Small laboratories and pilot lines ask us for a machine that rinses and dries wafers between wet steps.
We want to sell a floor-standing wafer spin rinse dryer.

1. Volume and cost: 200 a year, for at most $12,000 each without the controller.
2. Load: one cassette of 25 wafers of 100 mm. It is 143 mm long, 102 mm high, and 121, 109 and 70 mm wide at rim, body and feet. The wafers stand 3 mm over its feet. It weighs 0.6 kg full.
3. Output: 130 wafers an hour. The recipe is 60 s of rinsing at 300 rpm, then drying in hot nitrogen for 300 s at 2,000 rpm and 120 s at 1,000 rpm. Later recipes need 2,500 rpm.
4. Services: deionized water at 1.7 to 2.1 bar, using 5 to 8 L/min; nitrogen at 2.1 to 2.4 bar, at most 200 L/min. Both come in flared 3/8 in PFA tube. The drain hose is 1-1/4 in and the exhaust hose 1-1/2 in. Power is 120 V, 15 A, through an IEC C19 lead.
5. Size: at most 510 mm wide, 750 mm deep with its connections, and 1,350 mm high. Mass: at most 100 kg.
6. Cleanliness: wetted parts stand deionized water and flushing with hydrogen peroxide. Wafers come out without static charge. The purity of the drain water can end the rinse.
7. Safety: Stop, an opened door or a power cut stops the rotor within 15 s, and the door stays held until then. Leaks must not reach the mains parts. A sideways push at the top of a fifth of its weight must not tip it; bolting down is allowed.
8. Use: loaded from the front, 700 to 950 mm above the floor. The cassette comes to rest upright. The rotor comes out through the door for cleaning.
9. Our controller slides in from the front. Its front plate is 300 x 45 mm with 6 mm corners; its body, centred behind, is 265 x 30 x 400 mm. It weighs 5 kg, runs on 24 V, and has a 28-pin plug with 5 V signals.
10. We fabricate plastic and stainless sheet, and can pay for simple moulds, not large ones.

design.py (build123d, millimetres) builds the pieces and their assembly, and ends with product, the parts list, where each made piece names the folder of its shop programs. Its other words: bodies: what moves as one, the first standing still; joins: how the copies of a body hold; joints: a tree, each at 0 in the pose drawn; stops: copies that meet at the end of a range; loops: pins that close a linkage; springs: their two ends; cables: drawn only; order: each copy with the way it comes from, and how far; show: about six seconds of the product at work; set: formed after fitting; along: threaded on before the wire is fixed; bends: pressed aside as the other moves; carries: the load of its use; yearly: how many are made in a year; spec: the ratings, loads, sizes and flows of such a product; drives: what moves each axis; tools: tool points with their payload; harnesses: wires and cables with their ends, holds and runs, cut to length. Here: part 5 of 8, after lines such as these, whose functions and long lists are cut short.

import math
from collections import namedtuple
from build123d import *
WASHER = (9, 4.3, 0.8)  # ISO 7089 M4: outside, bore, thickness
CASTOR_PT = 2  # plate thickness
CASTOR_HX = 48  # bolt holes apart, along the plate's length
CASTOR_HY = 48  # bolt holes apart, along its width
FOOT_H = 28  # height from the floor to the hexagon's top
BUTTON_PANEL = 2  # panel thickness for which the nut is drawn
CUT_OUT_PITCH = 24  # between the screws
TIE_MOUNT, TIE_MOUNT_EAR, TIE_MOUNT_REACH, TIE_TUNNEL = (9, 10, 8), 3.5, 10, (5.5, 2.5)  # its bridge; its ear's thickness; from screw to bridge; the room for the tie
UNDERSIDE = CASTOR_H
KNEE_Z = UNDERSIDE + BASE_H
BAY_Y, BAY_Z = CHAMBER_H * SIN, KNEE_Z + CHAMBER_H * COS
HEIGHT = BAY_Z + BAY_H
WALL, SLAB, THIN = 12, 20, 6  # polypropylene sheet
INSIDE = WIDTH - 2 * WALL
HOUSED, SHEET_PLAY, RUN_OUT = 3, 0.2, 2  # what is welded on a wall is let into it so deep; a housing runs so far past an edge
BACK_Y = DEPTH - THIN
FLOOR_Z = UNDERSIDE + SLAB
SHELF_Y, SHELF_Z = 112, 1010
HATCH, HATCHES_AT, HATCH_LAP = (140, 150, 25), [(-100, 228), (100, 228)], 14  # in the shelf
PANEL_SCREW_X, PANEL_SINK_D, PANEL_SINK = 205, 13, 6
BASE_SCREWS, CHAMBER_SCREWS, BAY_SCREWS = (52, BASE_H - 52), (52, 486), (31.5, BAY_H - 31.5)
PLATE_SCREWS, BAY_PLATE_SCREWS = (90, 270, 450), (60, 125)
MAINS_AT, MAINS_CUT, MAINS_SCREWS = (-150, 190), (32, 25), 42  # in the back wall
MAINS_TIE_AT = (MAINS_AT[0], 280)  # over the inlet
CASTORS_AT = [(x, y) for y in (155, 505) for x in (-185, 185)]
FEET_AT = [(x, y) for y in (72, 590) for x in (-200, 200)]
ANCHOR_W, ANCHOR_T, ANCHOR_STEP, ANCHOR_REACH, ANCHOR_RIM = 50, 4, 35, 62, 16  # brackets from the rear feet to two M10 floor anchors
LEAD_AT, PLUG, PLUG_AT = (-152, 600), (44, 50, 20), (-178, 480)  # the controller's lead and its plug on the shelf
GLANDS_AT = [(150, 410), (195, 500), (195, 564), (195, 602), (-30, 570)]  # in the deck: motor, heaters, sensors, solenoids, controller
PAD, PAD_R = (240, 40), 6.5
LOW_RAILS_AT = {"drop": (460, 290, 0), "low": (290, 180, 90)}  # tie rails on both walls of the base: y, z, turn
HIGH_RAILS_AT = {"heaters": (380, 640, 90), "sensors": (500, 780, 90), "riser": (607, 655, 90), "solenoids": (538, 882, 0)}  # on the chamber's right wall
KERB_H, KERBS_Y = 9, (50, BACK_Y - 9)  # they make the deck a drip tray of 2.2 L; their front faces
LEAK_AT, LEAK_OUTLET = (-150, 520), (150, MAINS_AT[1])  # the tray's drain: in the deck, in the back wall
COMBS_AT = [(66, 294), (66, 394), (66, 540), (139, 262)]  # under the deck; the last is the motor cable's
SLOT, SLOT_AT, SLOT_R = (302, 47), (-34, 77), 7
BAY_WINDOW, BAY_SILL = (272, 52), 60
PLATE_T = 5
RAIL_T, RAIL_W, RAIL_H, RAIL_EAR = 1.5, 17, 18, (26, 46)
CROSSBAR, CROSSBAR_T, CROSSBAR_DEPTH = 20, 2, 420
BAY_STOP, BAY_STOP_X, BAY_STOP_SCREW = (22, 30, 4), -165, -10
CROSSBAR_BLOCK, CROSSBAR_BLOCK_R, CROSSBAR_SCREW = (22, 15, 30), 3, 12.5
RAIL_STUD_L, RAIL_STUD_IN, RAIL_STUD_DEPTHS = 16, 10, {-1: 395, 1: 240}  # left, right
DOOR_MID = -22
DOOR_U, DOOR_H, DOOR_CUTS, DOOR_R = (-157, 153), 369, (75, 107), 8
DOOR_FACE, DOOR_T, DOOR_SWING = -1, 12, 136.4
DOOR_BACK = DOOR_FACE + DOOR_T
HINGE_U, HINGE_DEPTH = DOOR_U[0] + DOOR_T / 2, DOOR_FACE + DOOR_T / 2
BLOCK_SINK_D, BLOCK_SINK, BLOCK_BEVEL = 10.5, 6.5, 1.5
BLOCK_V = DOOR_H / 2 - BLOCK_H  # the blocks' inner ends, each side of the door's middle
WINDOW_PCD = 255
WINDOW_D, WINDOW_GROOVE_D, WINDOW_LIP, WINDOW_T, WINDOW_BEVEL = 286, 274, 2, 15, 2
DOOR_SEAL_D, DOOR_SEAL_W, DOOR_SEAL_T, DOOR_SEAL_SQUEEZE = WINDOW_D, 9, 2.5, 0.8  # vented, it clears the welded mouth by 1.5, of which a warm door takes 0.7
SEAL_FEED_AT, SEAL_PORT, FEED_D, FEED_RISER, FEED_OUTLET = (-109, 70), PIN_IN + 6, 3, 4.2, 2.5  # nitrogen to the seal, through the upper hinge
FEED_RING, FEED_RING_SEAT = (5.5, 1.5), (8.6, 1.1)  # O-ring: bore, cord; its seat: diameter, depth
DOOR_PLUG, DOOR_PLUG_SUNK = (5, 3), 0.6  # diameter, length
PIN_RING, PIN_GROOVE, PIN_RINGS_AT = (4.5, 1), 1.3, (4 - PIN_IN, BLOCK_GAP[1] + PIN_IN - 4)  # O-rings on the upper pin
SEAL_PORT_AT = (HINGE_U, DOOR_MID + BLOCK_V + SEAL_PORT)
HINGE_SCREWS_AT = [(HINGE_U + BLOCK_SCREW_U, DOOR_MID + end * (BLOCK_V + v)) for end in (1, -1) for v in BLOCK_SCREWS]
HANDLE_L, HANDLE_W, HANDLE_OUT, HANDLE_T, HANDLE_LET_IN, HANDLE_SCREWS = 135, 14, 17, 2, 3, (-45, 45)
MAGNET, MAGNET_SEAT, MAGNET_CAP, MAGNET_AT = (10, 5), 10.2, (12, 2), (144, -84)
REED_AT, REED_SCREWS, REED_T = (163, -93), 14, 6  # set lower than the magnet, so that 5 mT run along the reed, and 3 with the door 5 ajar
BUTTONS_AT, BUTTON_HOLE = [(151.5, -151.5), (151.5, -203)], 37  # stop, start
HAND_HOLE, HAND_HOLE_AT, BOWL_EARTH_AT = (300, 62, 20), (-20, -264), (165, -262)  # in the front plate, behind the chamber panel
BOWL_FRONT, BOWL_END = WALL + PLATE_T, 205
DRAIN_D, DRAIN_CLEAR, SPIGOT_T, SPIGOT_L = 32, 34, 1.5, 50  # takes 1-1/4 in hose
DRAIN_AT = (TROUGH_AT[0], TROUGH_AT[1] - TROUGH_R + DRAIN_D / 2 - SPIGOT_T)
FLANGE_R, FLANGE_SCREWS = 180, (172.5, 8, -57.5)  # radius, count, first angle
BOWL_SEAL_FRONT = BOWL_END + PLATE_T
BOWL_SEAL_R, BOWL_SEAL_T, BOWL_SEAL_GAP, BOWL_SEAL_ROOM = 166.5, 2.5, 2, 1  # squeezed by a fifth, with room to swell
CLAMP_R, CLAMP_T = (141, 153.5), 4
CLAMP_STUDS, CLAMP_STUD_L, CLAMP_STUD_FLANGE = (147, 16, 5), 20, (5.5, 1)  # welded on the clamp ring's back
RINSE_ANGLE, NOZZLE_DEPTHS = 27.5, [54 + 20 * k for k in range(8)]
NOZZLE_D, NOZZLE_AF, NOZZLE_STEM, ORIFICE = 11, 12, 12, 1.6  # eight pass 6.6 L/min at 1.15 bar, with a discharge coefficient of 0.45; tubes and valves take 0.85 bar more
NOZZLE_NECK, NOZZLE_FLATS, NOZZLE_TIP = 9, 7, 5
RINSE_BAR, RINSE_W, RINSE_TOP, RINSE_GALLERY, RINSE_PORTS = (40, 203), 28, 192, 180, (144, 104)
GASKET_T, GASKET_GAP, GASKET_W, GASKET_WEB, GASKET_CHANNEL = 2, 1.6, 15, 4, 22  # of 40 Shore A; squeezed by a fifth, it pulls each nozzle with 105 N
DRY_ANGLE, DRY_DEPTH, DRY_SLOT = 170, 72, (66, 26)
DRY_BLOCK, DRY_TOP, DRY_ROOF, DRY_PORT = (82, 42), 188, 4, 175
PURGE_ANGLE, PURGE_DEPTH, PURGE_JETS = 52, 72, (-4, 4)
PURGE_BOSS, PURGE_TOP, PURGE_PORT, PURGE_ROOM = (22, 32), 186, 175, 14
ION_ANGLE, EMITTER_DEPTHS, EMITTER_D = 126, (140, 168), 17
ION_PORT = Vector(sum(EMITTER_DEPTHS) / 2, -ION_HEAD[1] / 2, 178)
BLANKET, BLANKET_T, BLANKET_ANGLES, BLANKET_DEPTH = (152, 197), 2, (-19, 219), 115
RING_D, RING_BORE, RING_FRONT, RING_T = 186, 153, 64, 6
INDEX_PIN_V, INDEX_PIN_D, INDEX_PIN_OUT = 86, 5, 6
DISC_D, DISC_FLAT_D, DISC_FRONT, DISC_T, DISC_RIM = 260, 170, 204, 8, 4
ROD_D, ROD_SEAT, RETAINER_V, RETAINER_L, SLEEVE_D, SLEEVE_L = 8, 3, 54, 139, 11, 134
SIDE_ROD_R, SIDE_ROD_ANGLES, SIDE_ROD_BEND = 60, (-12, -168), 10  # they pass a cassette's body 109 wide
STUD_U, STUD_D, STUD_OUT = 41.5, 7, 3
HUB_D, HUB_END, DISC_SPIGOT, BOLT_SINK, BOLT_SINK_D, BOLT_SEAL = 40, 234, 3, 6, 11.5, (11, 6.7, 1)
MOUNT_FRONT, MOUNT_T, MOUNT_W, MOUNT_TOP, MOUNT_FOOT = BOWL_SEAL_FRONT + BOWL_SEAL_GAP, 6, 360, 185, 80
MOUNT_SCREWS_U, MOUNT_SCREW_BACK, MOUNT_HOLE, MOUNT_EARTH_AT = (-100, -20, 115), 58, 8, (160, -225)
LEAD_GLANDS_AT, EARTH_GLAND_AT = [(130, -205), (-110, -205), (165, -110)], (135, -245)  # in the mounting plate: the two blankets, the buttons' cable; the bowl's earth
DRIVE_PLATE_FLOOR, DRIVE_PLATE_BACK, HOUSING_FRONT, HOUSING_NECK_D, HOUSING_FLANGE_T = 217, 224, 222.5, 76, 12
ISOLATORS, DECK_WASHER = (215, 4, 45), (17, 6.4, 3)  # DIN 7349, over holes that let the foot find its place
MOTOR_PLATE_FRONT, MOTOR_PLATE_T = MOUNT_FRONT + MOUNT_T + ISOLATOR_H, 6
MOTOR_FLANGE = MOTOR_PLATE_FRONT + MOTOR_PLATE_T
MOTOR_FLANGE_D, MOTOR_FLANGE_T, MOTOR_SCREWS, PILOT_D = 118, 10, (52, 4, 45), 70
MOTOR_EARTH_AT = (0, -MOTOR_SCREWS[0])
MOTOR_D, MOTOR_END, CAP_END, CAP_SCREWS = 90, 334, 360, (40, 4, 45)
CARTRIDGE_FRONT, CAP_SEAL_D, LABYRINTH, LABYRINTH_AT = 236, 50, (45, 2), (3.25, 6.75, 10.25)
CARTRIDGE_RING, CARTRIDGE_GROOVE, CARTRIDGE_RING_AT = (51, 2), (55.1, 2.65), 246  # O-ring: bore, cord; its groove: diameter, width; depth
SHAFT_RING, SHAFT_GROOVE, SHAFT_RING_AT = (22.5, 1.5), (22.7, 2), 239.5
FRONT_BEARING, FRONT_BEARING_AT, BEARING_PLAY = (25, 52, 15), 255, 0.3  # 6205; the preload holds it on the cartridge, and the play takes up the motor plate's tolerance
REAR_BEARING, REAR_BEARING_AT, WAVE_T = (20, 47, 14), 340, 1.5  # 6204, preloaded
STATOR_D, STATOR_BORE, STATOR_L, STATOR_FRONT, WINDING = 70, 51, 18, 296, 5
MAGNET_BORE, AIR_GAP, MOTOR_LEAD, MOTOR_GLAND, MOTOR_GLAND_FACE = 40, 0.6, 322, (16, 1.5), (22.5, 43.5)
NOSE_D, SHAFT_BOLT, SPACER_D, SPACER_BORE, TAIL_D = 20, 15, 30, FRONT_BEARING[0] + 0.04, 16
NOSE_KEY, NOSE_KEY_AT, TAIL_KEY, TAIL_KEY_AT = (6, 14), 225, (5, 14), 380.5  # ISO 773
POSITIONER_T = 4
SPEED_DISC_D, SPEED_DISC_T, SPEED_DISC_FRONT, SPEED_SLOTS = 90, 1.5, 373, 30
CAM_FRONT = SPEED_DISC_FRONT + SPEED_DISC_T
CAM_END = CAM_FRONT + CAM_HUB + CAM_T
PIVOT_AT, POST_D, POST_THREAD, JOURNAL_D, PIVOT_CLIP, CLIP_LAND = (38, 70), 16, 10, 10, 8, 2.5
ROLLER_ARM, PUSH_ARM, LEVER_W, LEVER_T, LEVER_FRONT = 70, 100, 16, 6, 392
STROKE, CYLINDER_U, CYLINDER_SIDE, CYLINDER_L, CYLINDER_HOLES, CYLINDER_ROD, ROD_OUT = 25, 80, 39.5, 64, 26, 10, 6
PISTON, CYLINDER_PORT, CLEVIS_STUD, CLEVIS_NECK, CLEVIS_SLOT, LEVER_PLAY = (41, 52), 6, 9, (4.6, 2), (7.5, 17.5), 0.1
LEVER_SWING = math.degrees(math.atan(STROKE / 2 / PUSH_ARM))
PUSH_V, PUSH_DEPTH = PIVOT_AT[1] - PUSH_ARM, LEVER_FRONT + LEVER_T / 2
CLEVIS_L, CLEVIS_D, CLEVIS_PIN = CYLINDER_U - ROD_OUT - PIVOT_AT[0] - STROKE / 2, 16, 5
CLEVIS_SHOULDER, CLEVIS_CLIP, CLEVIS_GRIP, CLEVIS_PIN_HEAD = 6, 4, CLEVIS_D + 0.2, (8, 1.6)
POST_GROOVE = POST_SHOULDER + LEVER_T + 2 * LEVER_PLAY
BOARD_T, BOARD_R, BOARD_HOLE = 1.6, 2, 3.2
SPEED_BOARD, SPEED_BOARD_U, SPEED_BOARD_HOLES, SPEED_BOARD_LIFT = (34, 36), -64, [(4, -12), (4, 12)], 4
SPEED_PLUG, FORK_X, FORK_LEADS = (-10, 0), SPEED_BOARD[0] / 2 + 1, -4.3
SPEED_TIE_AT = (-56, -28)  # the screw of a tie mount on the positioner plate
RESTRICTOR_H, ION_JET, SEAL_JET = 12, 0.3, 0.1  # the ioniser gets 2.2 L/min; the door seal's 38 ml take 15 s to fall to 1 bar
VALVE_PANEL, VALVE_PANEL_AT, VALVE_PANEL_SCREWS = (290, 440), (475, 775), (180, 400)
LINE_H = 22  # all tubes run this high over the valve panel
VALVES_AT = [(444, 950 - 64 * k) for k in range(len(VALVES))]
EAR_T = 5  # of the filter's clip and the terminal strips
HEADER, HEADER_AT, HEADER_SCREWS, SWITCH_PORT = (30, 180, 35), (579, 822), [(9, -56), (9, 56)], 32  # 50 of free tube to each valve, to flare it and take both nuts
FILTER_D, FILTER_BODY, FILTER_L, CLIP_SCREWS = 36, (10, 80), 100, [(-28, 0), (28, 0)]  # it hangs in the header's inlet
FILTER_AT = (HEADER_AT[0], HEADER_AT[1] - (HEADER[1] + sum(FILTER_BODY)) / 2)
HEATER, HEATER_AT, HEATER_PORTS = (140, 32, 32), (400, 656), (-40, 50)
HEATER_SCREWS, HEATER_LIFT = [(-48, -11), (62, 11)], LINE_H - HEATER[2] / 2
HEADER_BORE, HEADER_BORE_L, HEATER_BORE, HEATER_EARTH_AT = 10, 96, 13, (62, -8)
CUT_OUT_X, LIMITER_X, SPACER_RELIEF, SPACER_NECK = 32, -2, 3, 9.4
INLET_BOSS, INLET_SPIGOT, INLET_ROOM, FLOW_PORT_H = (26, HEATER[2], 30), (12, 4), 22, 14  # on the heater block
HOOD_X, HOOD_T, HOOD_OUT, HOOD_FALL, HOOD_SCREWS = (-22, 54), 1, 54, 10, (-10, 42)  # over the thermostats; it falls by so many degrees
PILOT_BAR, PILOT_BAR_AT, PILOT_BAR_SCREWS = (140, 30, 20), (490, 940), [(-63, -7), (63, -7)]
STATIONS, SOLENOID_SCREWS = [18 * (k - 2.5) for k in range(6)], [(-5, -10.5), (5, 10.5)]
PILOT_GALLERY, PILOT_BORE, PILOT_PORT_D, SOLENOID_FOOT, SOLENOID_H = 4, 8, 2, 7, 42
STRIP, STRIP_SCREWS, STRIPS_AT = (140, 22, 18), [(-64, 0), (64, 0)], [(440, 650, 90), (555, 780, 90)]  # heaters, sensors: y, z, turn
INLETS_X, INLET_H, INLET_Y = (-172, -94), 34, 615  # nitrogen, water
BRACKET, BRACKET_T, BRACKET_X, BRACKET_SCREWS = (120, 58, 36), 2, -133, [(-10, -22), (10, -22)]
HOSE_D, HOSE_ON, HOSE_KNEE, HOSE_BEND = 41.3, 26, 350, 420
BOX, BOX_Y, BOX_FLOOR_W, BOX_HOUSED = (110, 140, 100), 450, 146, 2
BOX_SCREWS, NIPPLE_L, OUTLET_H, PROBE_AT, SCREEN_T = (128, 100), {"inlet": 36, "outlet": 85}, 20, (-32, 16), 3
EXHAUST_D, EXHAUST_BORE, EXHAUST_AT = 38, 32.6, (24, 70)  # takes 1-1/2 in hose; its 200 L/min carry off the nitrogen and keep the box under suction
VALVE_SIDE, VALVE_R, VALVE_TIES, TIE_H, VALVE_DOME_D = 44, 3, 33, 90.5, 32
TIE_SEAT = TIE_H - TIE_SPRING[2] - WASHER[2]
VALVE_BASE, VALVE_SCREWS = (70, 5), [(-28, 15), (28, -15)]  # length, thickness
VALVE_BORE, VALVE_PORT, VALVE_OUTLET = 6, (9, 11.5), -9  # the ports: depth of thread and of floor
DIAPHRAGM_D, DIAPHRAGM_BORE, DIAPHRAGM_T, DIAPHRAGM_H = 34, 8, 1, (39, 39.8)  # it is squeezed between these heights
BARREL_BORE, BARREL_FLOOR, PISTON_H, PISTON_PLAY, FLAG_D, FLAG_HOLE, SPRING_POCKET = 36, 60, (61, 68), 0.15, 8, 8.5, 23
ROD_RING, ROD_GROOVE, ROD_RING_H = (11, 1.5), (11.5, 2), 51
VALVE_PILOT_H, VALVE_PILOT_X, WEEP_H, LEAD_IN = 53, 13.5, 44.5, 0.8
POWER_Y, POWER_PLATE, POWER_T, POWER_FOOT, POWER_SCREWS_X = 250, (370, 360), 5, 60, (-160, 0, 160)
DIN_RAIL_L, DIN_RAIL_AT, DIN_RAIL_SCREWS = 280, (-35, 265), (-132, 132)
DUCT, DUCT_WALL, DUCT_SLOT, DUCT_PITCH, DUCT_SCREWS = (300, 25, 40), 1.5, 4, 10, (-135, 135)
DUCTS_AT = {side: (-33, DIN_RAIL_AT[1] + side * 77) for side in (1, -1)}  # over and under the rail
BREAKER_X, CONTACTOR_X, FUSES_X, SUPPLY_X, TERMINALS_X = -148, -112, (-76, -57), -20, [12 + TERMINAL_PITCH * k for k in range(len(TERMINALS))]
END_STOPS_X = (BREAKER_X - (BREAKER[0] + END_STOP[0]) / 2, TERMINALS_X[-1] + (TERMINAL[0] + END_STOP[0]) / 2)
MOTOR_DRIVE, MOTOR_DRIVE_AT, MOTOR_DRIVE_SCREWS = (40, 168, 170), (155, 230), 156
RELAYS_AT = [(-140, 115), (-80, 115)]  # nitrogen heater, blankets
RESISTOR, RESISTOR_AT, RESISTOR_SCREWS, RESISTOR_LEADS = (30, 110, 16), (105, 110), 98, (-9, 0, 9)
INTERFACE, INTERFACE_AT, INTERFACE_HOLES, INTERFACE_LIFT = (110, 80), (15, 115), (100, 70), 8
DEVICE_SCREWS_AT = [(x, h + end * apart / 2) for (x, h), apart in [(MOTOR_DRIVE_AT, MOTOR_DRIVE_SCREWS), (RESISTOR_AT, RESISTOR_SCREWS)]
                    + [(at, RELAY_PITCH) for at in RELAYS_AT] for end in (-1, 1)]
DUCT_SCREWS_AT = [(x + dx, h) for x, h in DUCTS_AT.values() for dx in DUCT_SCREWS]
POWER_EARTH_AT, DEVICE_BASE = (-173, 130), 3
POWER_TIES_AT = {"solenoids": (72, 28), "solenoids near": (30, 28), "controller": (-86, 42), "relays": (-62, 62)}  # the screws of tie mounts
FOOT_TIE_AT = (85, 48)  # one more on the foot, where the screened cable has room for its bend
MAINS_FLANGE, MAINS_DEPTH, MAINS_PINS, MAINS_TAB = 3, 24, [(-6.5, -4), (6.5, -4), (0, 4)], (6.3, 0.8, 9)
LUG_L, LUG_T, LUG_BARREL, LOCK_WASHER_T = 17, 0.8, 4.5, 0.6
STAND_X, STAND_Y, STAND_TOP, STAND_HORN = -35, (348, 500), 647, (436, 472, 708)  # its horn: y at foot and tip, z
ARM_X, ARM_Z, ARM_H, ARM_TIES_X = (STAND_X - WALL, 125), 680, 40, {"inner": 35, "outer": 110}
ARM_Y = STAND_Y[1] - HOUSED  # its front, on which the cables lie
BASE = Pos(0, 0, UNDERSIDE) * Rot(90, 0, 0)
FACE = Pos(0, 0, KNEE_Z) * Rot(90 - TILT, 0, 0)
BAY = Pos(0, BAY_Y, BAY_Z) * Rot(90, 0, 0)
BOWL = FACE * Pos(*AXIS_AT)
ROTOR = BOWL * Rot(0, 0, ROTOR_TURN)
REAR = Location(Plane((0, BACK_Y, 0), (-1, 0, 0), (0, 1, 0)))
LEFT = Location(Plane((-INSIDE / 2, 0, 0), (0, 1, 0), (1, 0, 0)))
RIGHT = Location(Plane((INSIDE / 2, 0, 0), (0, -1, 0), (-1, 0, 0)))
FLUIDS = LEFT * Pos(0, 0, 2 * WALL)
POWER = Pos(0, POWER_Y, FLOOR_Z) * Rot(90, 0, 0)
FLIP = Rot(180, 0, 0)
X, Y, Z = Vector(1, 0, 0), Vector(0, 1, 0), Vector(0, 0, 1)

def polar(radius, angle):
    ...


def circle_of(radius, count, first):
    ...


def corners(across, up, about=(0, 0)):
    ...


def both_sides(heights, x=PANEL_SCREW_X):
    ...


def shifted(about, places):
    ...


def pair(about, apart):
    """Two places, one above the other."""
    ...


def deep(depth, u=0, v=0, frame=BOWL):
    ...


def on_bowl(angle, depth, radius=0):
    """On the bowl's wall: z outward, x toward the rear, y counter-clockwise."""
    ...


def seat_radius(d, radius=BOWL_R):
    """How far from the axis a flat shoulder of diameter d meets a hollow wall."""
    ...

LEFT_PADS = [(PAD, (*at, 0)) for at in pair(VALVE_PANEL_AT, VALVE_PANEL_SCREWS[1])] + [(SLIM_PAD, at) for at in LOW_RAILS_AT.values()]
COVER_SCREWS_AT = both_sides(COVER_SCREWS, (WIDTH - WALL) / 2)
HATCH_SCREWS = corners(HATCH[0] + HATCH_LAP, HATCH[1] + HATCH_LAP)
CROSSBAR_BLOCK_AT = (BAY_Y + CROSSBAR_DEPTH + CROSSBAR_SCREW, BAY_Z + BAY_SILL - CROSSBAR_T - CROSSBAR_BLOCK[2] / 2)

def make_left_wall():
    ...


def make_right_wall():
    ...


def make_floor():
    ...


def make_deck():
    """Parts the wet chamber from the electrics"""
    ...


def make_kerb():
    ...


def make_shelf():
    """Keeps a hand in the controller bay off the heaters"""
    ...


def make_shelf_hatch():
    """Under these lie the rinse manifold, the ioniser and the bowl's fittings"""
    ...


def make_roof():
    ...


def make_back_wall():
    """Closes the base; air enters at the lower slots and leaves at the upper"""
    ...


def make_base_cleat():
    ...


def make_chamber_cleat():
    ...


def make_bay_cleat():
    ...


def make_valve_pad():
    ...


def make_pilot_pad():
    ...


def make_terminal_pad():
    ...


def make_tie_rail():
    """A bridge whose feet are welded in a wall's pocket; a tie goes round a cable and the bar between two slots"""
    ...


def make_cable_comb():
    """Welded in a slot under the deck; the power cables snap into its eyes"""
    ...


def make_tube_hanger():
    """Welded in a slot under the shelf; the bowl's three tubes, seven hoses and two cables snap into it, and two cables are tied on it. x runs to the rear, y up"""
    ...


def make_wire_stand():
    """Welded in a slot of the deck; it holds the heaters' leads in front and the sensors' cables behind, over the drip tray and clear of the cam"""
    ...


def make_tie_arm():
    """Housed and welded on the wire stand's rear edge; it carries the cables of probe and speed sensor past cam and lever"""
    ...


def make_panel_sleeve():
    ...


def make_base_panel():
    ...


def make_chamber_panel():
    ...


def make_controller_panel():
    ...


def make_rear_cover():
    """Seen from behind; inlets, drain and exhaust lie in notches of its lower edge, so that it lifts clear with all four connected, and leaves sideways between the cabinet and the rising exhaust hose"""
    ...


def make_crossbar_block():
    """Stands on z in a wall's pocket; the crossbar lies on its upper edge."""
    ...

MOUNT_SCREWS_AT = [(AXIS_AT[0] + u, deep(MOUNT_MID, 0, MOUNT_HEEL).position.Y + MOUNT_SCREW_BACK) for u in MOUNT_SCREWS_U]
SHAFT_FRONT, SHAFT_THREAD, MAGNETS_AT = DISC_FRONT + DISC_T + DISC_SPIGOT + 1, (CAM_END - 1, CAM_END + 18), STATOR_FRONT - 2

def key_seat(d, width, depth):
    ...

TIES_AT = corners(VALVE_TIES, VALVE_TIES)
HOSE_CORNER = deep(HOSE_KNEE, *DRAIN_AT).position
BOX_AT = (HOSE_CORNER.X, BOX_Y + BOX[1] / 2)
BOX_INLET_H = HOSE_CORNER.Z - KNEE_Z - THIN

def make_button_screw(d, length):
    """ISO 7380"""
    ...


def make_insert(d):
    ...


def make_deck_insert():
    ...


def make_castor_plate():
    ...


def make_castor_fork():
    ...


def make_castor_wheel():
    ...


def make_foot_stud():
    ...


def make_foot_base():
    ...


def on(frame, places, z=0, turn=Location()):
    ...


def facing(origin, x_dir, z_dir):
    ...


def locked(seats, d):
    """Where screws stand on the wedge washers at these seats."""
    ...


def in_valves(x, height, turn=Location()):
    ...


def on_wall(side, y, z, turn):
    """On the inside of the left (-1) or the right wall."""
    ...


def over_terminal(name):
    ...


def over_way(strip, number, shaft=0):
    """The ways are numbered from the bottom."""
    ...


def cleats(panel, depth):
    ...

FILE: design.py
PANELS, PANEL_SCREWS = [(BASE, WALL), (FACE, WALL + PLATE_T), (BAY, WALL + PLATE_T)], [BASE_SCREWS, CHAMBER_SCREWS, BAY_SCREWS]  # frame, and the depth of its cleats
PANEL_HEADS = [at for (frame, _), heights in zip(PANELS, PANEL_SCREWS) for at in on(frame, both_sides(heights), -PANEL_SINK)]
TO_RIGHT, TO_LEFT, TO_TOP, TO_BOTTOM = Rot(0, 90, 0), Rot(0, -90, 0), Rot(-90, 0, 0), Rot(90, 0, 0)  # turn z that way
FLOOR, DECK, SHELF = Pos(0, 0, UNDERSIDE), Pos(0, 0, KNEE_Z), Pos(0, 0, SHELF_Z)
CASTORS, FEET = on(FLOOR, CASTORS_AT, turn=Rot(0, 0, -90)), on(Location(), FEET_AT, FOOT_H)
ANCHORED = FEET[2:]
GLANDS = on(DECK, GLANDS_AT) + on(SHELF, [LEAD_AT], THIN)
RAILS = {side: BAY * Pos(SLOT_AT[0] + side * BAY_WINDOW[0] / 2, BAY_SILL, -WALL) for side in (-1, 1)}
RAIL_HOLES = [at * Pos(-side * RAIL_STUD_IN, 0, WALL - RAIL_STUD_DEPTHS[side]) for side, at in RAILS.items()]
BAR = Pos(0, BAY_Y + CROSSBAR_DEPTH, BAY_Z + BAY_SILL)
BAR_ENDS = both_sides([CROSSBAR_SCREW], (INSIDE - CROSSBAR_BLOCK[0]) / 2)
UPPER_PIN = deep(HINGE_DEPTH, HINGE_U, DOOR_MID + BLOCK_V) * TO_BOTTOM
LOWER_PIN = deep(HINGE_DEPTH, HINGE_U, DOOR_MID - BLOCK_V) * TO_TOP
HANDLE = deep(DOOR_FACE, DOOR_U[1] - HANDLE_LET_IN)
BUTTONS, REED = on(deep(WALL), BUTTONS_AT), deep(BOWL_FRONT, *REED_AT) * FLIP
RINSE, EMITTERS, IONISER = BOWL * on_bowl(RINSE_ANGLE, 0), BOWL * on_bowl(ION_ANGLE, 0), BOWL * on_bowl(ION_ANGLE, 0, GASKET_GAP)
RINSE_INLETS = on(RINSE, [(x, RINSE_W / 2) for x in RINSE_PORTS], RINSE_GALLERY, TO_TOP)  # water, nitrogen
DRY, PURGE = BOWL * on_bowl(DRY_ANGLE, DRY_DEPTH), BOWL * on_bowl(PURGE_ANGLE, PURGE_DEPTH)
RING = deep(RING_FRONT, frame=ROTOR)
BUFFERS = on(deep(MOTOR_PLATE_FRONT), circle_of(*ISOLATORS))
POSITIONER = deep(CAP_END + POSITIONER_T)
LEVER = deep(LEVER_FRONT, *PIVOT_AT) * Rot(0, 0, LEVER_SWING - 90)
CYLINDER = deep(PUSH_DEPTH, CYLINDER_U, PUSH_V) * TO_LEFT
CLEVIS_HEAD = CYLINDER * Pos(-CLEVIS_D / 2, 0, ROD_OUT + CLEVIS_L) * TO_LEFT
FLANGE_SEATS = on(deep(MOUNT_FRONT + MOUNT_T), circle_of(*FLANGE_SCREWS), turn=FLIP)
BUFFER_SEATS = [on(deep(MOUNT_FRONT), circle_of(*ISOLATORS)), on(deep(MOTOR_FLANGE), circle_of(*ISOLATORS), turn=FLIP)]  # front, rear
MOTOR_SEATS = on(deep(MOTOR_FLANGE + MOTOR_FLANGE_T), circle_of(*MOTOR_SCREWS), turn=FLIP)
CAP_SEATS, POST_SEATS = on(POSITIONER, circle_of(*CAP_SCREWS), turn=FLIP), [deep(CAP_END, *PIVOT_AT)]
CYLINDER_SEATS = on(CYLINDER, corners(CYLINDER_HOLES, CYLINDER_HOLES), POSITIONER_T)
SPEED_SENSOR = POSITIONER * Pos(SPEED_BOARD_U, 0, -SPEED_BOARD_LIFT) * FLIP
GAS_HEADER, GAS_HEATER = FLUIDS * Pos(*HEADER_AT), FLUIDS * Pos(*HEATER_AT, LINE_H)
HOOD = GAS_HEATER * Pos(0, HEATER[1] / 2)
HEATER_INLET = HOOD * Pos(HEATER_PORTS[0], 0) * TO_TOP
VALVE_FRAMES = on(FLUIDS, VALVES_AT)
ORIFICES = in_valves(VALVE_SIDE / 2 - VALVE_PORT[1], LINE_H, TO_RIGHT)
CUT_OUT, LIMITER = on(GAS_HEATER, [(CUT_OUT_X, 0), (LIMITER_X, 0)], HEATER[2] / 2)
PILOTS = RIGHT * Pos(-PILOT_BAR_AT[0], PILOT_BAR_AT[1], WALL)
SOLENOIDS = on(PILOTS, [(x, 0) for x in STATIONS], PILOT_BAR[2])
*PILOT_OUTLETS, SEAL_OUTLET = on(PILOTS, [(x, -PILOT_BAR[1] / 2) for x in STATIONS], PILOT_BAR[2] / 2, TO_BOTTOM)
ION_INLET, ON_RESTRICTOR = IONISER * Pos(ION_PORT) * TO_BOTTOM, Pos(0, 0, RESTRICTOR_H)
STRIPS = [on_wall(1, *at) * Pos(0, 0, WALL) for at in STRIPS_AT]
TIE_RAILS = {**{f"{hand} {name}": on_wall(side, *at) for hand, side in (("left", -1), ("right", 1)) for name, at in LOW_RAILS_AT.items()},
             **{name: on_wall(1, *at) for name, at in HIGH_RAILS_AT.items()}}
TIE_MOUNTS = {"speed": POSITIONER * Pos(*SPEED_TIE_AT) * Rot(0, 0, -90) * FLIP, "mains": REAR * Pos(MAINS_TIE_AT[0], FLOOR_Z + MAINS_TIE_AT[1], -WALL) * Rot(0, 0, 90) * FLIP,
              "sensors": POWER * Pos(FOOT_TIE_AT[0], POWER_T, FOOT_TIE_AT[1]) * Rot(-90, 0, 0), **{name: POWER * Pos(*at) for name, at in POWER_TIES_AT.items()}}
UNIONS = on(DECK, [(x, INLET_Y) for x in INLETS_X], INLET_H, TO_TOP)
DRAIN_BOX = DECK * Pos(*BOX_AT, THIN)
BOX_FRONT, BOX_REAR = [DRAIN_BOX * facing(Y * end * BOX[1] / 2, -X * end, Y * end) for end in (-1, 1)]
ON_RAIL, RELAYS = POWER * Pos(0, DIN_RAIL_AT[1]), on(POWER, RELAYS_AT, turn=Rot(0, 0, -90))
BOARD = POWER * Pos(*INTERFACE_AT, INTERFACE_LIFT)
MAINS = REAR * Pos(MAINS_AT[0], FLOOR_Z + MAINS_AT[1])
LEAK_UNION = REAR * Pos(LEAK_OUTLET[0], FLOOR_Z + LEAK_OUTLET[1])
DUCTS = on(POWER, DUCTS_AT.values())
EARTHS = [POWER * Pos(*POWER_EARTH_AT) * Rot(0, 0, 90), deep(MOUNT_FRONT + MOUNT_T, *MOUNT_EARTH_AT) * Rot(0, 0, 90) * FLIP,
          GAS_HEATER * Pos(*HEATER_EARTH_AT, HEATER[2] / 2) * Rot(0, 0, -90), deep(MOTOR_FLANGE + MOTOR_FLANGE_T, *MOTOR_EARTH_AT) * FLIP,
          deep(BOWL_FRONT, *BOWL_EARTH_AT) * Rot(0, 180, 0)]  # power plate, mounting plate, nitrogen heater, motor, bowl

AT = {
    # cabinet
    "Left wall": [LEFT],
    "Right wall": [LEFT * Pos(0, 0, INSIDE)],
    "Floor": [Pos(0, 0, FLOOR_Z)],
    "Deck": [DECK],
    "Kerb": on(DECK, [(0, y) for y in KERBS_Y], -HOUSED),
    "Shelf": [SHELF],
    "Shelf hatch": on(SHELF, HATCHES_AT, THIN),
    "Hatch screw": [p for at in HATCHES_AT for p in on(SHELF, shifted(at, HATCH_SCREWS), 2 * THIN)],
    "Roof": [Pos(0, BACK_Y, HEIGHT)],
    "Back wall": [REAR * Pos(0, FLOOR_Z, -WALL)],
    "Base cleat": cleats(*PANELS[0]),
    "Chamber cleat": cleats(*PANELS[1]),
    "Bay cleat": cleats(*PANELS[2]),
    "Panel insert": [at for (frame, depth), heights in zip(PANELS, PANEL_SCREWS) for at in on(frame, both_sides(heights), -depth)],
    "Cover insert": on(REAR, COVER_SCREWS_AT),
    "Front plate insert": on(FACE, both_sides(PLATE_SCREWS), -WALL - PLATE_T),
    "Deck insert": on(DECK, MOUNT_SCREWS_AT),
    "Valve pad": [on_wall(-1, *at) for size, at in LEFT_PADS if size == PAD],
    "Pilot pad": [PILOTS * Pos(0, 0, -WALL)],
    "Terminal pad": [at * Pos(0, 0, -WALL) for at in STRIPS],
    "Crossbar block": [LEFT * Pos(*CROSSBAR_BLOCK_AT), RIGHT * Pos(-CROSSBAR_BLOCK_AT[0], CROSSBAR_BLOCK_AT[1])],
    "Tie rail": list(TIE_RAILS.values()),
    "Cable comb": on(DECK, COMBS_AT, -SLAB, TO_BOTTOM),
    "Tube hanger": [Location(Plane.YZ)],
    "Wire stand": [Location(Plane.YZ.offset(STAND_X))],
    "Tie arm": [Pos(0, ARM_Y, ARM_Z) * Rot(90, 0, 0)],
    "Base panel": [BASE],
    "Chamber panel": [FACE],
    "Controller panel": [BAY],
    "Panel sleeve": PANEL_HEADS,
    "Panel screw": PANEL_HEADS,
    "Rear cover": [REAR],
    "Cover screw": on(REAR, COVER_SCREWS_AT, THIN),
    "Castor plate": CASTORS,
    "Castor fork": CASTORS,
    "Castor wheel": CASTORS,
    "Castor screw": [p for at in CASTORS for p in on(at, corners(CASTOR_HX, CASTOR_HY), -CASTOR_PT, FLIP)],
    "Foot stud": FEET,
    "Foot base": FEET,
    "Foot nut": on(FLOOR, FEET_AT, turn=FLIP),
    "Anchor bracket": ANCHORED,
    "Anchor nut": [at * Pos(0, 0, ANCHOR_T) for at in ANCHORED],
    # controller bay
    "Bay plate": [BAY * Pos(0, 0, -WALL)],
    "Left rail": [RAILS[-1]],
    "Right rail": [RAILS[1]],
    "Bay stop": [BAY * Pos(BAY_STOP_X, BAY_SILL, -CROSSBAR_DEPTH)],
    "Crossbar": [BAR * Location(Plane.YZ)],
    "Bay plate screw": on(BAY, both_sides(BAY_PLATE_SCREWS), -WALL),
    "Crossbar screw": on(BAR, BAR_ENDS),
    "Bay stop screw": [BAY * Pos(BAY_STOP_X, BAY_SILL + BAY_STOP_SCREW, -CROSSBAR_DEPTH - CROSSBAR_T) * FLIP],
    "Rail stud": [at * Pos(0, RAIL_T) * TO_BOTTOM for at in RAIL_HOLES],
    "Rail washer": [at * TO_BOTTOM for at in RAIL_HOLES],
    "Rail nut": [at * Pos(0, -WASHER[2]) * TO_BOTTOM for at in RAIL_HOLES],
    # door
    "Door": [deep(DOOR_FACE)],
    "Window": [deep(DOOR_BACK)],
    "Door seal": [deep(DOOR_BACK + WINDOW_LIP - DOOR_SEAL_SQUEEZE / 2)],
    "Window screw": on(deep(DOOR_FACE), circle_of(WINDOW_PCD / 2, 4, 45)),
    "Handle": [HANDLE],
    "Handle screw": on(HANDLE, [(HANDLE_T, v) for v in HANDLE_SCREWS], -DOOR_T / 2, TO_RIGHT),
    "Door plug": [deep(HINGE_DEPTH, DOOR_U[0] + DOOR_PLUG_SUNK, SEAL_FEED_AT[1]) * TO_LEFT],
    "Feed O-ring": [deep(WALL - FEED_RING_SEAT[1] / 2, *SEAL_PORT_AT), deep(DOOR_BACK + FEED_RING_SEAT[1] / 2, *SEAL_FEED_AT)],
    "Pin O-ring": [UPPER_PIN * Pos(0, 0, z) for z in PIN_RINGS_AT],
    "Door magnet": [deep(DOOR_BACK - MAGNET_CAP[1], *MAGNET_AT)],
    "Magnet cap": [deep(DOOR_BACK, *MAGNET_AT)],
    "Upper hinge block": [deep(DOOR_FACE, HINGE_U, DOOR_MID + BLOCK_V)],
    "Lower hinge block": [deep(DOOR_FACE, HINGE_U, DOOR_MID - BLOCK_V)],
    "Upper hinge pin": [UPPER_PIN],
    "Lower hinge pin": [LOWER_PIN],
    "Hinge jam nut": [LOWER_PIN],
    "Hinge sleeve": on(deep(DOOR_FACE + BLOCK_SINK), HINGE_SCREWS_AT),
    "Hinge screw": on(deep(DOOR_FACE + BLOCK_SINK), HINGE_SCREWS_AT),
    # bowl
    "Front plate": [FACE * Pos(0, 0, -WALL)],
    "Front plate screw": on(FACE, both_sides(PLATE_SCREWS), -WALL),
    "Mouth ring": [deep(DOOR_BACK)],
    "Bowl shell": [deep(BOWL_FRONT)],
    "Trough": [deep(BOWL_FRONT)],
    "Bowl flange": [deep(BOWL_END)],
    "Drain spigot": [deep(BOWL_END, *DRAIN_AT)],
    "Drying manifold": [DRY],
    "Purge boss": [PURGE],
    "Manifold gasket": [RINSE],
    "Rinse manifold": [RINSE],
    "Nozzle": on(RINSE, [(x, 0) for x in NOZZLE_DEPTHS], seat_radius(NOZZLE_D)),
    "Swirl core": on(RINSE, [(x, 0) for x in NOZZLE_DEPTHS], seat_radius(NOZZLE_D) - NOZZLE_NECK - NOZZLE_FLATS),
    "Manifold plug": [RINSE * Pos(RINSE_BAR[0], 0, RINSE_GALLERY) * TO_LEFT],
    "Check valve": RINSE_INLETS,
    "Drying fitting": [DRY * Pos(0, DRY_BLOCK[1] / 2, DRY_PORT) * TO_TOP],

    "Purge fitting": [PURGE * Pos(0, PURGE_BOSS[1] / 2, PURGE_PORT) * TO_TOP],
    "Door seal fitting": [deep(BOWL_FRONT, *SEAL_PORT_AT) * FLIP],
    "Ioniser gasket": [EMITTERS],
    "Ioniser": [IONISER],
    "Ioniser restrictor": [ION_INLET],
    "Ioniser fitting": [ION_INLET * ON_RESTRICTOR],
    "Emitter bush": on(EMITTERS, [(x, 0) for x in EMITTER_DEPTHS], seat_radius(EMITTER_D)),
    "Blanket heater": [BOWL * on_bowl(a, BLANKET_DEPTH) for a in BLANKET_ANGLES],
    "Stop ring": [deep(0, *BUTTONS_AT[0])],
    "Stop barrel": BUTTONS[:1],
    "Stop button": BUTTONS[:1],
    "Stop nut": on(deep(BOWL_FRONT - BUTTON_PANEL), BUTTONS_AT[:1]),
    "Stop block": BUTTONS[:1],
    "Button barrel": BUTTONS[1:],
    "Start button": BUTTONS[1:],
    "Button nut": on(deep(BOWL_FRONT - BUTTON_PANEL), BUTTONS_AT[1:]),
    "Contact block": BUTTONS[1:],
    "Reed switch": [REED],
    "Reed screw": on(REED, pair((0, 0), REED_SCREWS), REED_T),
    "Bowl seal": [deep(BOWL_SEAL_FRONT - (BOWL_SEAL_T - BOWL_SEAL_GAP) / 2)],
    "Flange spacer": [deep(BOWL_SEAL_FRONT)],
    "Stud spacer": on(deep(BOWL_SEAL_FRONT), circle_of(*CLAMP_STUDS)),
    "Clamp ring": [deep(BOWL_SEAL_FRONT - CLAMP_T)],
    "Clamp ring stud": on(deep(BOWL_SEAL_FRONT), circle_of(*CLAMP_STUDS), turn=FLIP),
    "Clamp ring nut": on(deep(DRIVE_PLATE_BACK), circle_of(*CLAMP_STUDS), turn=FLIP),
    "Drive plate": [deep(MOUNT_FRONT)],
    # rotor
    "Rotor disc": [deep(DISC_FRONT, frame=ROTOR)],
    "Rotor hub": [deep(DISC_FRONT + DISC_T, frame=ROTOR)],
    "Rotor ring": [RING],
    "Upper right guide": [RING],
    "Upper left guide": [RING],
    "Lower right guide": [RING],
    "Lower left guide": [RING],
    "Side rod": [deep(DISC_FRONT, *polar(SIDE_ROD_R, a), ROTOR) * Rot(0, 0, a) for a in SIDE_ROD_ANGLES],
    "Retaining rod": [deep(DISC_FRONT + ROD_SEAT, 0, RETAINER_V, ROTOR)],
    "Rod sleeve": [deep(DISC_FRONT - RETAINER_L, 0, RETAINER_V, ROTOR)],
    "Rod saddle": [RING],
    "Cassette stud": on(deep(DISC_FRONT + ROD_SEAT, frame=ROTOR), both_sides([0], STUD_U)),
    "Index pin": [deep(RING_FRONT + RING_T, 0, INDEX_PIN_V, ROTOR)],
    "Rotor bolt": [deep(DISC_FRONT + BOLT_SINK - BOLT_SEAL[2], frame=ROTOR)],
    "Rotor bolt seal": [deep(DISC_FRONT + BOLT_SINK, frame=ROTOR)],
    # drive
    "Mounting plate": [deep(MOUNT_FRONT)],
    "Flange washer": FLANGE_SEATS,
    "Flange screw": locked(FLANGE_SEATS, 5),
    "Deck washer": on(DECK, MOUNT_SCREWS_AT, MOUNT_T),
    "Deck screw": on(DECK, MOUNT_SCREWS_AT, MOUNT_T + DECK_WASHER[2]),
    "Isolator rubber": BUFFERS,
    "Isolator front plate": BUFFERS,
    "Isolator rear plate": BUFFERS,
    "Isolator washer": BUFFER_SEATS[0] + BUFFER_SEATS[1],
    "Isolator front screw": locked(BUFFER_SEATS[0], 8),
    "Isolator rear screw": locked(BUFFER_SEATS[1], 8),
    "Motor plate": [deep(MOTOR_PLATE_FRONT)],
    "Seal housing": [deep(HOUSING_FRONT)],
    "Cap seal": [deep(HOUSING_FRONT)],
    "Seal cartridge": [deep(CARTRIDGE_FRONT)],
    "Cartridge O-ring": [deep(CARTRIDGE_RING_AT)],
    "Motor housing": [deep(FRONT_BEARING_AT)],
    "Motor gland": [deep(MOTOR_LEAD, MOTOR_GLAND_FACE[1]) * TO_RIGHT],
    "Motor washer": MOTOR_SEATS,
    "Motor screw": locked(MOTOR_SEATS, 6),
    "Motor stator": [deep(STATOR_FRONT)],
    "Motor magnet ring": [deep(MAGNETS_AT, frame=ROTOR)],
    "Shaft": [deep(SHAFT_FRONT, frame=ROTOR)],
    "Front bearing outer": [deep(FRONT_BEARING_AT) * FLIP],
    "Front bearing inner": [deep(FRONT_BEARING_AT) * FLIP],
    "Rear bearing outer": [deep(REAR_BEARING_AT) * FLIP],
    "Rear bearing inner": [deep(REAR_BEARING_AT) * FLIP],
    "Wave washer": [deep(REAR_BEARING_AT + REAR_BEARING[2])],
    "Motor end cap": [deep(MOTOR_END)],
    "End cap washer": CAP_SEATS,
    "End cap screw": locked(CAP_SEATS, 5),
    "Shaft spacer": [deep(HUB_END, frame=ROTOR)],
    "Shaft O-ring": [deep(SHAFT_RING_AT, frame=ROTOR)],
    "Nose key": [ROTOR * key_seat(NOSE_D, NOSE_KEY[0], NOSE_KEY_AT)],
    "Tail key": [ROTOR * key_seat(TAIL_D, TAIL_KEY[0], TAIL_KEY_AT)],
    "Tail spacer": [deep(REAR_BEARING_AT + REAR_BEARING[2], frame=ROTOR)],
    "Speed disc": [deep(SPEED_DISC_FRONT, frame=ROTOR)],
    "Cam": [deep(CAM_FRONT, frame=ROTOR)],
    "Cam nut": [deep(CAM_END, frame=ROTOR) * FLIP],
    # positioner and speed sensor
    "Positioner plate": [deep(CAP_END)],
    "Pivot post": [POSITIONER * Pos(*PIVOT_AT)],
    "Post washer": POST_SEATS,
    "Post screw": locked(POST_SEATS, 5),
    "Positioner lever": [LEVER],
    "Pivot clip": [POSITIONER * Pos(*PIVOT_AT, -POST_GROOVE) * FLIP],
    "Roller stud": [LEVER * Pos(ROLLER_ARM, 0)],
    "Roller": [LEVER * Pos(ROLLER_ARM, 0)],
    "Roller nut": [LEVER * Pos(ROLLER_ARM, 0, -LEVER_T) * FLIP],
    "Cylinder body": [CYLINDER],
    "Cylinder rod": [CYLINDER],
    "Cylinder washer": CYLINDER_SEATS,
    "Cylinder screw": locked(CYLINDER_SEATS, 5),
    "Cylinder fitting": [CYLINDER * Pos(0, CYLINDER_SIDE / 2, CYLINDER_PORT - CYLINDER_L) * TO_TOP],
    "Clevis": [CYLINDER * Pos(0, 0, ROD_OUT)],
    "Clevis nut": [CYLINDER * Pos(0, 0, ROD_OUT)],
    "Clevis pin": [CLEVIS_HEAD],
    "Clevis clip": [CLEVIS_HEAD * Pos(0, 0, -CLEVIS_GRIP) * Rot(180, 0, -90)],
    "Speed board": [SPEED_SENSOR],
    "Fork sensor": [SPEED_SENSOR * Pos(FORK_X, 0, BOARD_T)],
    "Speed board spacer": on(SPEED_SENSOR, SPEED_BOARD_HOLES),
    "Speed board screw": on(SPEED_SENSOR, SPEED_BOARD_HOLES, BOARD_T),
    "Speed board nut": on(deep(CAP_END, SPEED_BOARD_U), SPEED_BOARD_HOLES),
    # water and nitrogen
    "Valve panel": [FLUIDS * Pos(*VALVE_PANEL_AT)],
    "Valve panel screw": on(FLUIDS, corners(*VALVE_PANEL_SCREWS, VALVE_PANEL_AT)),
    "Valve base": VALVE_FRAMES,
    "Valve body": VALVE_FRAMES,
    "Purge orifice": ORIFICES[2:3],
    "Manifold orifice": ORIFICES[1:2],
    "Valve stem": VALVE_FRAMES,
    "Valve diaphragm": in_valves(0, sum(DIAPHRAGM_H) / 2),
    "Valve barrel": VALVE_FRAMES,
    "Valve piston": VALVE_FRAMES,
    "Piston O-ring": in_valves(0, sum(PISTON_H) / 2),
    "Rod O-ring": in_valves(0, ROD_RING_H),
    "Valve spring": in_valves(0, PISTON_H[1]),
    "Valve cap": VALVE_FRAMES,
    "Tie washer": [p for at in VALVE_FRAMES for p in on(at, TIES_AT, TIE_SEAT)],
    "Tie spring": [p for at in VALVE_FRAMES for p in on(at, TIES_AT, TIE_H)],
    "Tie screw": [p for at in VALVE_FRAMES for p in on(at, TIES_AT, TIE_H)],
    "Valve inlet fitting": in_valves(VALVE_SIDE / 2, LINE_H, TO_RIGHT),
    "Valve outlet fitting": in_valves(-VALVE_SIDE / 2, LINE_H, TO_LEFT),
    "Valve pilot fitting": in_valves(VALVE_SIDE / 2, VALVE_PILOT_H, TO_RIGHT),
    "Valve screw": [p for at in VALVE_FRAMES for p in on(at, VALVE_SCREWS, VALVE_BASE[1])],
    "Nitrogen header": [GAS_HEADER],
    "Header screw": on(GAS_HEADER, HEADER_SCREWS, HEADER[2]),
    "Header outlet fitting": on(FLUIDS, [(HEADER_AT[0] - HEADER[0] / 2, z) for _, z in VALVES_AT[1:]], LINE_H, TO_LEFT),
    "Header pilot fitting": [GAS_HEADER * Pos(0, HEADER[1] / 2, LINE_H) * TO_TOP],
    "Supply pressure switch": [GAS_HEADER * Pos(0, SWITCH_PORT, HEADER[2])],
    "Filter": [GAS_HEADER * Pos(0, -HEADER[1] / 2, LINE_H) * TO_BOTTOM],
    "Filter clip": [FLUIDS * Pos(*FILTER_AT)],
    "Filter clip screw": on(FLUIDS, shifted(FILTER_AT, CLIP_SCREWS), EAR_T),
    "Heater block": [GAS_HEATER],
    "Heater inlet": [HEATER_INLET],
    "Heater pressure switch": [HEATER_INLET * Pos(0, -INLET_BOSS[1] / 2, FLOW_PORT_H) * TO_BOTTOM],
    "Heater hood": [HOOD],
    "Hood screw": on(HOOD, [(x, HOOD_T) for x in HOOD_SCREWS], turn=TO_TOP),
    "Heater spacer": on(GAS_HEATER, HEATER_SCREWS, -HEATER[2] / 2),
    "Heater screw": on(GAS_HEATER, HEATER_SCREWS, HEATER[2] / 2),
    "Cartridge heater": [GAS_HEATER * Pos(-HEATER[0] / 2, 0) * TO_LEFT],
    "Heater inlet fitting": [HEATER_INLET * Pos(0, 0, INLET_BOSS[2])],
    "Heater outlet fitting": [GAS_HEATER * Pos(HEATER_PORTS[1], -HEATER[1] / 2) * TO_BOTTOM],
    "Cut-out body": [CUT_OUT],
    "Cut-out cap": [CUT_OUT],
    "Cut-out bracket": [CUT_OUT],
    "Cut-out tabs": [CUT_OUT],
    "Limiter body": [LIMITER],
    "Limiter cap": [LIMITER],
    "Limiter bracket": [LIMITER],
    "Limiter tabs": [LIMITER],
    "Cut-out screw": [p for at in (CUT_OUT, LIMITER) for p in on(at, both_sides([0], CUT_OUT_PITCH / 2), 0.7)],
    "Pilot manifold": [PILOTS],
    "Pilot manifold screw": on(PILOTS, PILOT_BAR_SCREWS, PILOT_BAR[2]),
    "Pilot inlet fitting": [PILOTS * Pos(-PILOT_BAR[0] / 2, PILOT_GALLERY, PILOT_BAR[2] / 2) * TO_LEFT],
    "Pilot end fitting": [PILOTS * Pos(PILOT_BAR[0] / 2, PILOT_GALLERY, PILOT_BAR[2] / 2) * TO_RIGHT],
    "Door seal restrictor": [SEAL_OUTLET],
    "Pilot outlet fitting": [*PILOT_OUTLETS, SEAL_OUTLET * ON_RESTRICTOR],
    "Solenoid": SOLENOIDS,
    "Solenoid screw": [p for at in SOLENOIDS for p in on(at, SOLENOID_SCREWS, SOLENOID_FOOT)],
    "Inlet bracket": [DECK * Pos(BRACKET_X, INLET_Y)],
    "Inlet bracket screw": on(DECK * Pos(BRACKET_X, INLET_Y), BRACKET_SCREWS, BRACKET_T),
    "Bulkhead union": UNIONS,
    "Bulkhead nut": [at * Pos(0, 0, -BRACKET_T) * FLIP for at in UNIONS],
    # drain
    "Drain hose": [Pos(HOSE_CORNER)],
    "Hose clip": [deep(BOWL_END + SPIGOT_L - HOSE_ON / 2, *DRAIN_AT) * Rot(0, 180, 0), BOX_FRONT * Pos(0, BOX_INLET_H, NIPPLE_L["inlet"] - THIN - HOSE_ON / 2)],
    "Box floor": [DRAIN_BOX],
    "Box side": [DRAIN_BOX * facing(X * side * (THIN - BOX[0] / 2), Y * side, X * side) for side in (1, -1)],
    "Box front": [BOX_FRONT],
    "Box rear": [BOX_REAR],
    "Inlet nipple": [BOX_FRONT * Pos(0, BOX_INLET_H, NIPPLE_L["inlet"] - THIN)],
    "Outlet nipple": [BOX_REAR * Pos(0, OUTLET_H, NIPPLE_L["outlet"] - THIN) * Rot(0, 0, 180)],  # it turns down, and the exhaust's up
    "Exhaust nipple": [BOX_REAR * Pos(*EXHAUST_AT, NIPPLE_L["outlet"] - THIN)],
    "Debris screen": [DRAIN_BOX * TO_BOTTOM],
    "Box lid": [DRAIN_BOX * Pos(0, 0, BOX[2])],
    "Box screw": on(DRAIN_BOX, corners(*BOX_SCREWS)),
    "Resistivity probe": [BOX_FRONT * Pos(*PROBE_AT)],
    "Leak fitting": [DECK * Pos(*LEAK_AT, -SLAB) * FLIP],
    "Leak union": [LEAK_UNION],
    "Leak union nut": [LEAK_UNION * Pos(0, 0, -WALL) * FLIP],
    # electrics
    "Power plate": [POWER],
    "Power plate screw": on(POWER, [(x, POWER_T) for x in POWER_SCREWS_X], POWER_FOOT / 2, TO_TOP),
    "DIN rail": [POWER * Pos(*DIN_RAIL_AT)],
    "DIN rail screw": on(POWER * Pos(*DIN_RAIL_AT), [(x, 0) for x in DIN_RAIL_SCREWS], 1),
    "Circuit breaker": [ON_RAIL * Pos(BREAKER_X, 0)],
    "Contactor": [ON_RAIL * Pos(CONTACTOR_X, 0)],
    "Fuse holder": on(ON_RAIL, [(x, 0) for x in FUSES_X]),
    "Power supply": [ON_RAIL * Pos(SUPPLY_X, 0)],
    "Rail terminal": on(ON_RAIL, [(x, 0) for x in TERMINALS_X]),
    "Terminal contact": on(ON_RAIL, [(x, 0) for x in TERMINALS_X]),
    "Neutral bridge": [over_terminal("neutral 1")],
    "Earth bridge": [over_way(1, 7)],
    "Two-pole bridge": [*map(over_terminal, ("live 1", "heat 1", "earth 1")), over_way(1, 2), over_way(1, 13), over_way(2, 16)],
    "Three-pole bridge": [over_way(2, 3), over_way(2, 11)],
    "Skipping bridge": [over_way(1, 1, shaft=1)],
    "End stop": on(ON_RAIL, [(x, 0) for x in END_STOPS_X]),
    "Upper duct": DUCTS[:1],
    "Lower duct": DUCTS[1:],
    "Duct screw": on(POWER, DUCT_SCREWS_AT, DUCT_WALL),
    "Duct lid": DUCTS,
    "Motor drive": [POWER * Pos(*MOTOR_DRIVE_AT)],
    "Brake resistor": [POWER * Pos(*RESISTOR_AT)],
    "Relay base": RELAYS,
    "Relay body": RELAYS,
    "Relay terminals": RELAYS,
    "Relay lamp": RELAYS,
    "Device screw": on(POWER, DEVICE_SCREWS_AT, DEVICE_BASE),
    "Interface board": [BOARD],
    "Interface spacer": on(BOARD, corners(*INTERFACE_HOLES)),
    "Interface screw": on(BOARD, corners(*INTERFACE_HOLES), BOARD_T),
    "Earth washer": EARTHS,
    "Earth lug": [at * Pos(0, 0, LOCK_WASHER_T) for at in EARTHS],
    "Earth screw": [at * Pos(0, 0, LOCK_WASHER_T + LUG_T) for at in EARTHS[:-1]],
    "Bowl earth screw": [EARTHS[-1] * Pos(0, 0, LOCK_WASHER_T + LUG_T)],
    "Terminal strip": STRIPS,
    "Strip screw": [p for at in STRIPS for p in on(at, STRIP_SCREWS, EAR_T)],
    "Gland body": GLANDS,
    "Gland seal": GLANDS,
    "Gland dome nut": GLANDS,
    "Reducing insert": GLANDS,
    "Lead gland": on(deep(MOUNT_FRONT + MOUNT_T), LEAD_GLANDS_AT, turn=FLIP),
    "Earth gland": [deep(MOUNT_FRONT + MOUNT_T, *EARTH_GLAND_AT) * FLIP],
    "Tie mount": list(TIE_MOUNTS.values()),
    "Tie mount screw": [at * Pos(0, 0, TIE_MOUNT_EAR) for at in TIE_MOUNTS.values()],
    "Mains inlet": [MAINS],
    "Mains inlet screw": on(MAINS, both_sides([0], MAINS_SCREWS / 2), MAINS_FLANGE),
    "Controller plug": [SHELF * Pos(*PLUG_AT, THIN)],
}


def placed(name, piece):
    return [place * piece for place in AT[name]]


if __name__ == "__main__":
    assembly = Compound(children=[
        *placed("Left wall", make_left_wall()),  # Left wall
        *placed("Right wall", make_right_wall()),  # Right wall
        *placed("Floor", make_floor()),  # Floor
        *placed("Deck", make_deck()),  # Deck
        *placed("Kerb", make_kerb()),  # Kerb
        *placed("Shelf", make_shelf()),  # Shelf
        *placed("Shelf hatch", make_shelf_hatch()),  # Shelf hatch
        *placed("Hatch screw", make_button_screw(3, 12)),  # Hatch screw
        *placed("Roof", make_roof()),  # Roof
        *placed("Back wall", make_back_wall()),  # Back wall

        *placed("Base cleat", make_base_cleat()),  # Base cleat
        *placed("Chamber cleat", make_chamber_cleat()),  # Chamber cleat
        *placed("Bay cleat", make_bay_cleat()),  # Bay cleat
        *placed("Panel insert", make_insert(6)),  # Panel insert
        *placed("Cover insert", make_insert(5)),  # Cover insert
        *placed("Front plate insert", make_insert(5)),  # Front plate insert
        *placed("Deck insert", make_deck_insert()),  # Deck insert
        *placed("Valve pad", make_valve_pad()),  # Valve pad
        *placed("Pilot pad", make_pilot_pad()),  # Pilot pad
        *placed("Terminal pad", make_terminal_pad()),  # Terminal pad
        *placed("Crossbar block", make_crossbar_block()),  # Crossbar block
        *placed("Tie rail", make_tie_rail()),  # Tie rail
        *placed("Cable comb", make_cable_comb()),  # Cable comb
        *placed("Tube hanger", make_tube_hanger()),  # Tube hanger
        *placed("Wire stand", make_wire_stand()),  # Wire stand
        *placed("Tie arm", make_tie_arm()),  # Tie arm
        *placed("Base panel", make_base_panel()),  # Base panel
        *placed("Chamber panel", make_chamber_panel()),  # Chamber panel
        *placed("Controller panel", make_controller_panel()),  # Controller panel
        *placed("Panel sleeve", make_panel_sleeve()),  # Panel sleeve
        *placed("Panel screw", make_button_screw(6, 25)),  # Panel screw
        *placed("Rear cover", make_rear_cover()),  # Rear cover
        *placed("Cover screw", make_button_screw(5, 20)),  # Cover screw
        *placed("Castor plate", make_castor_plate()),  # Castor plate
        *placed("Castor fork", make_castor_fork()),  # Castor fork
        *placed("Castor wheel", make_castor_wheel()),  # Castor wheel
        *placed("Castor screw", make_button_screw(6, 20)),  # Castor screw
        *placed("Foot stud", make_foot_stud()),  # Foot stud
        *placed("Foot base", make_foot_base()),  # Foot base
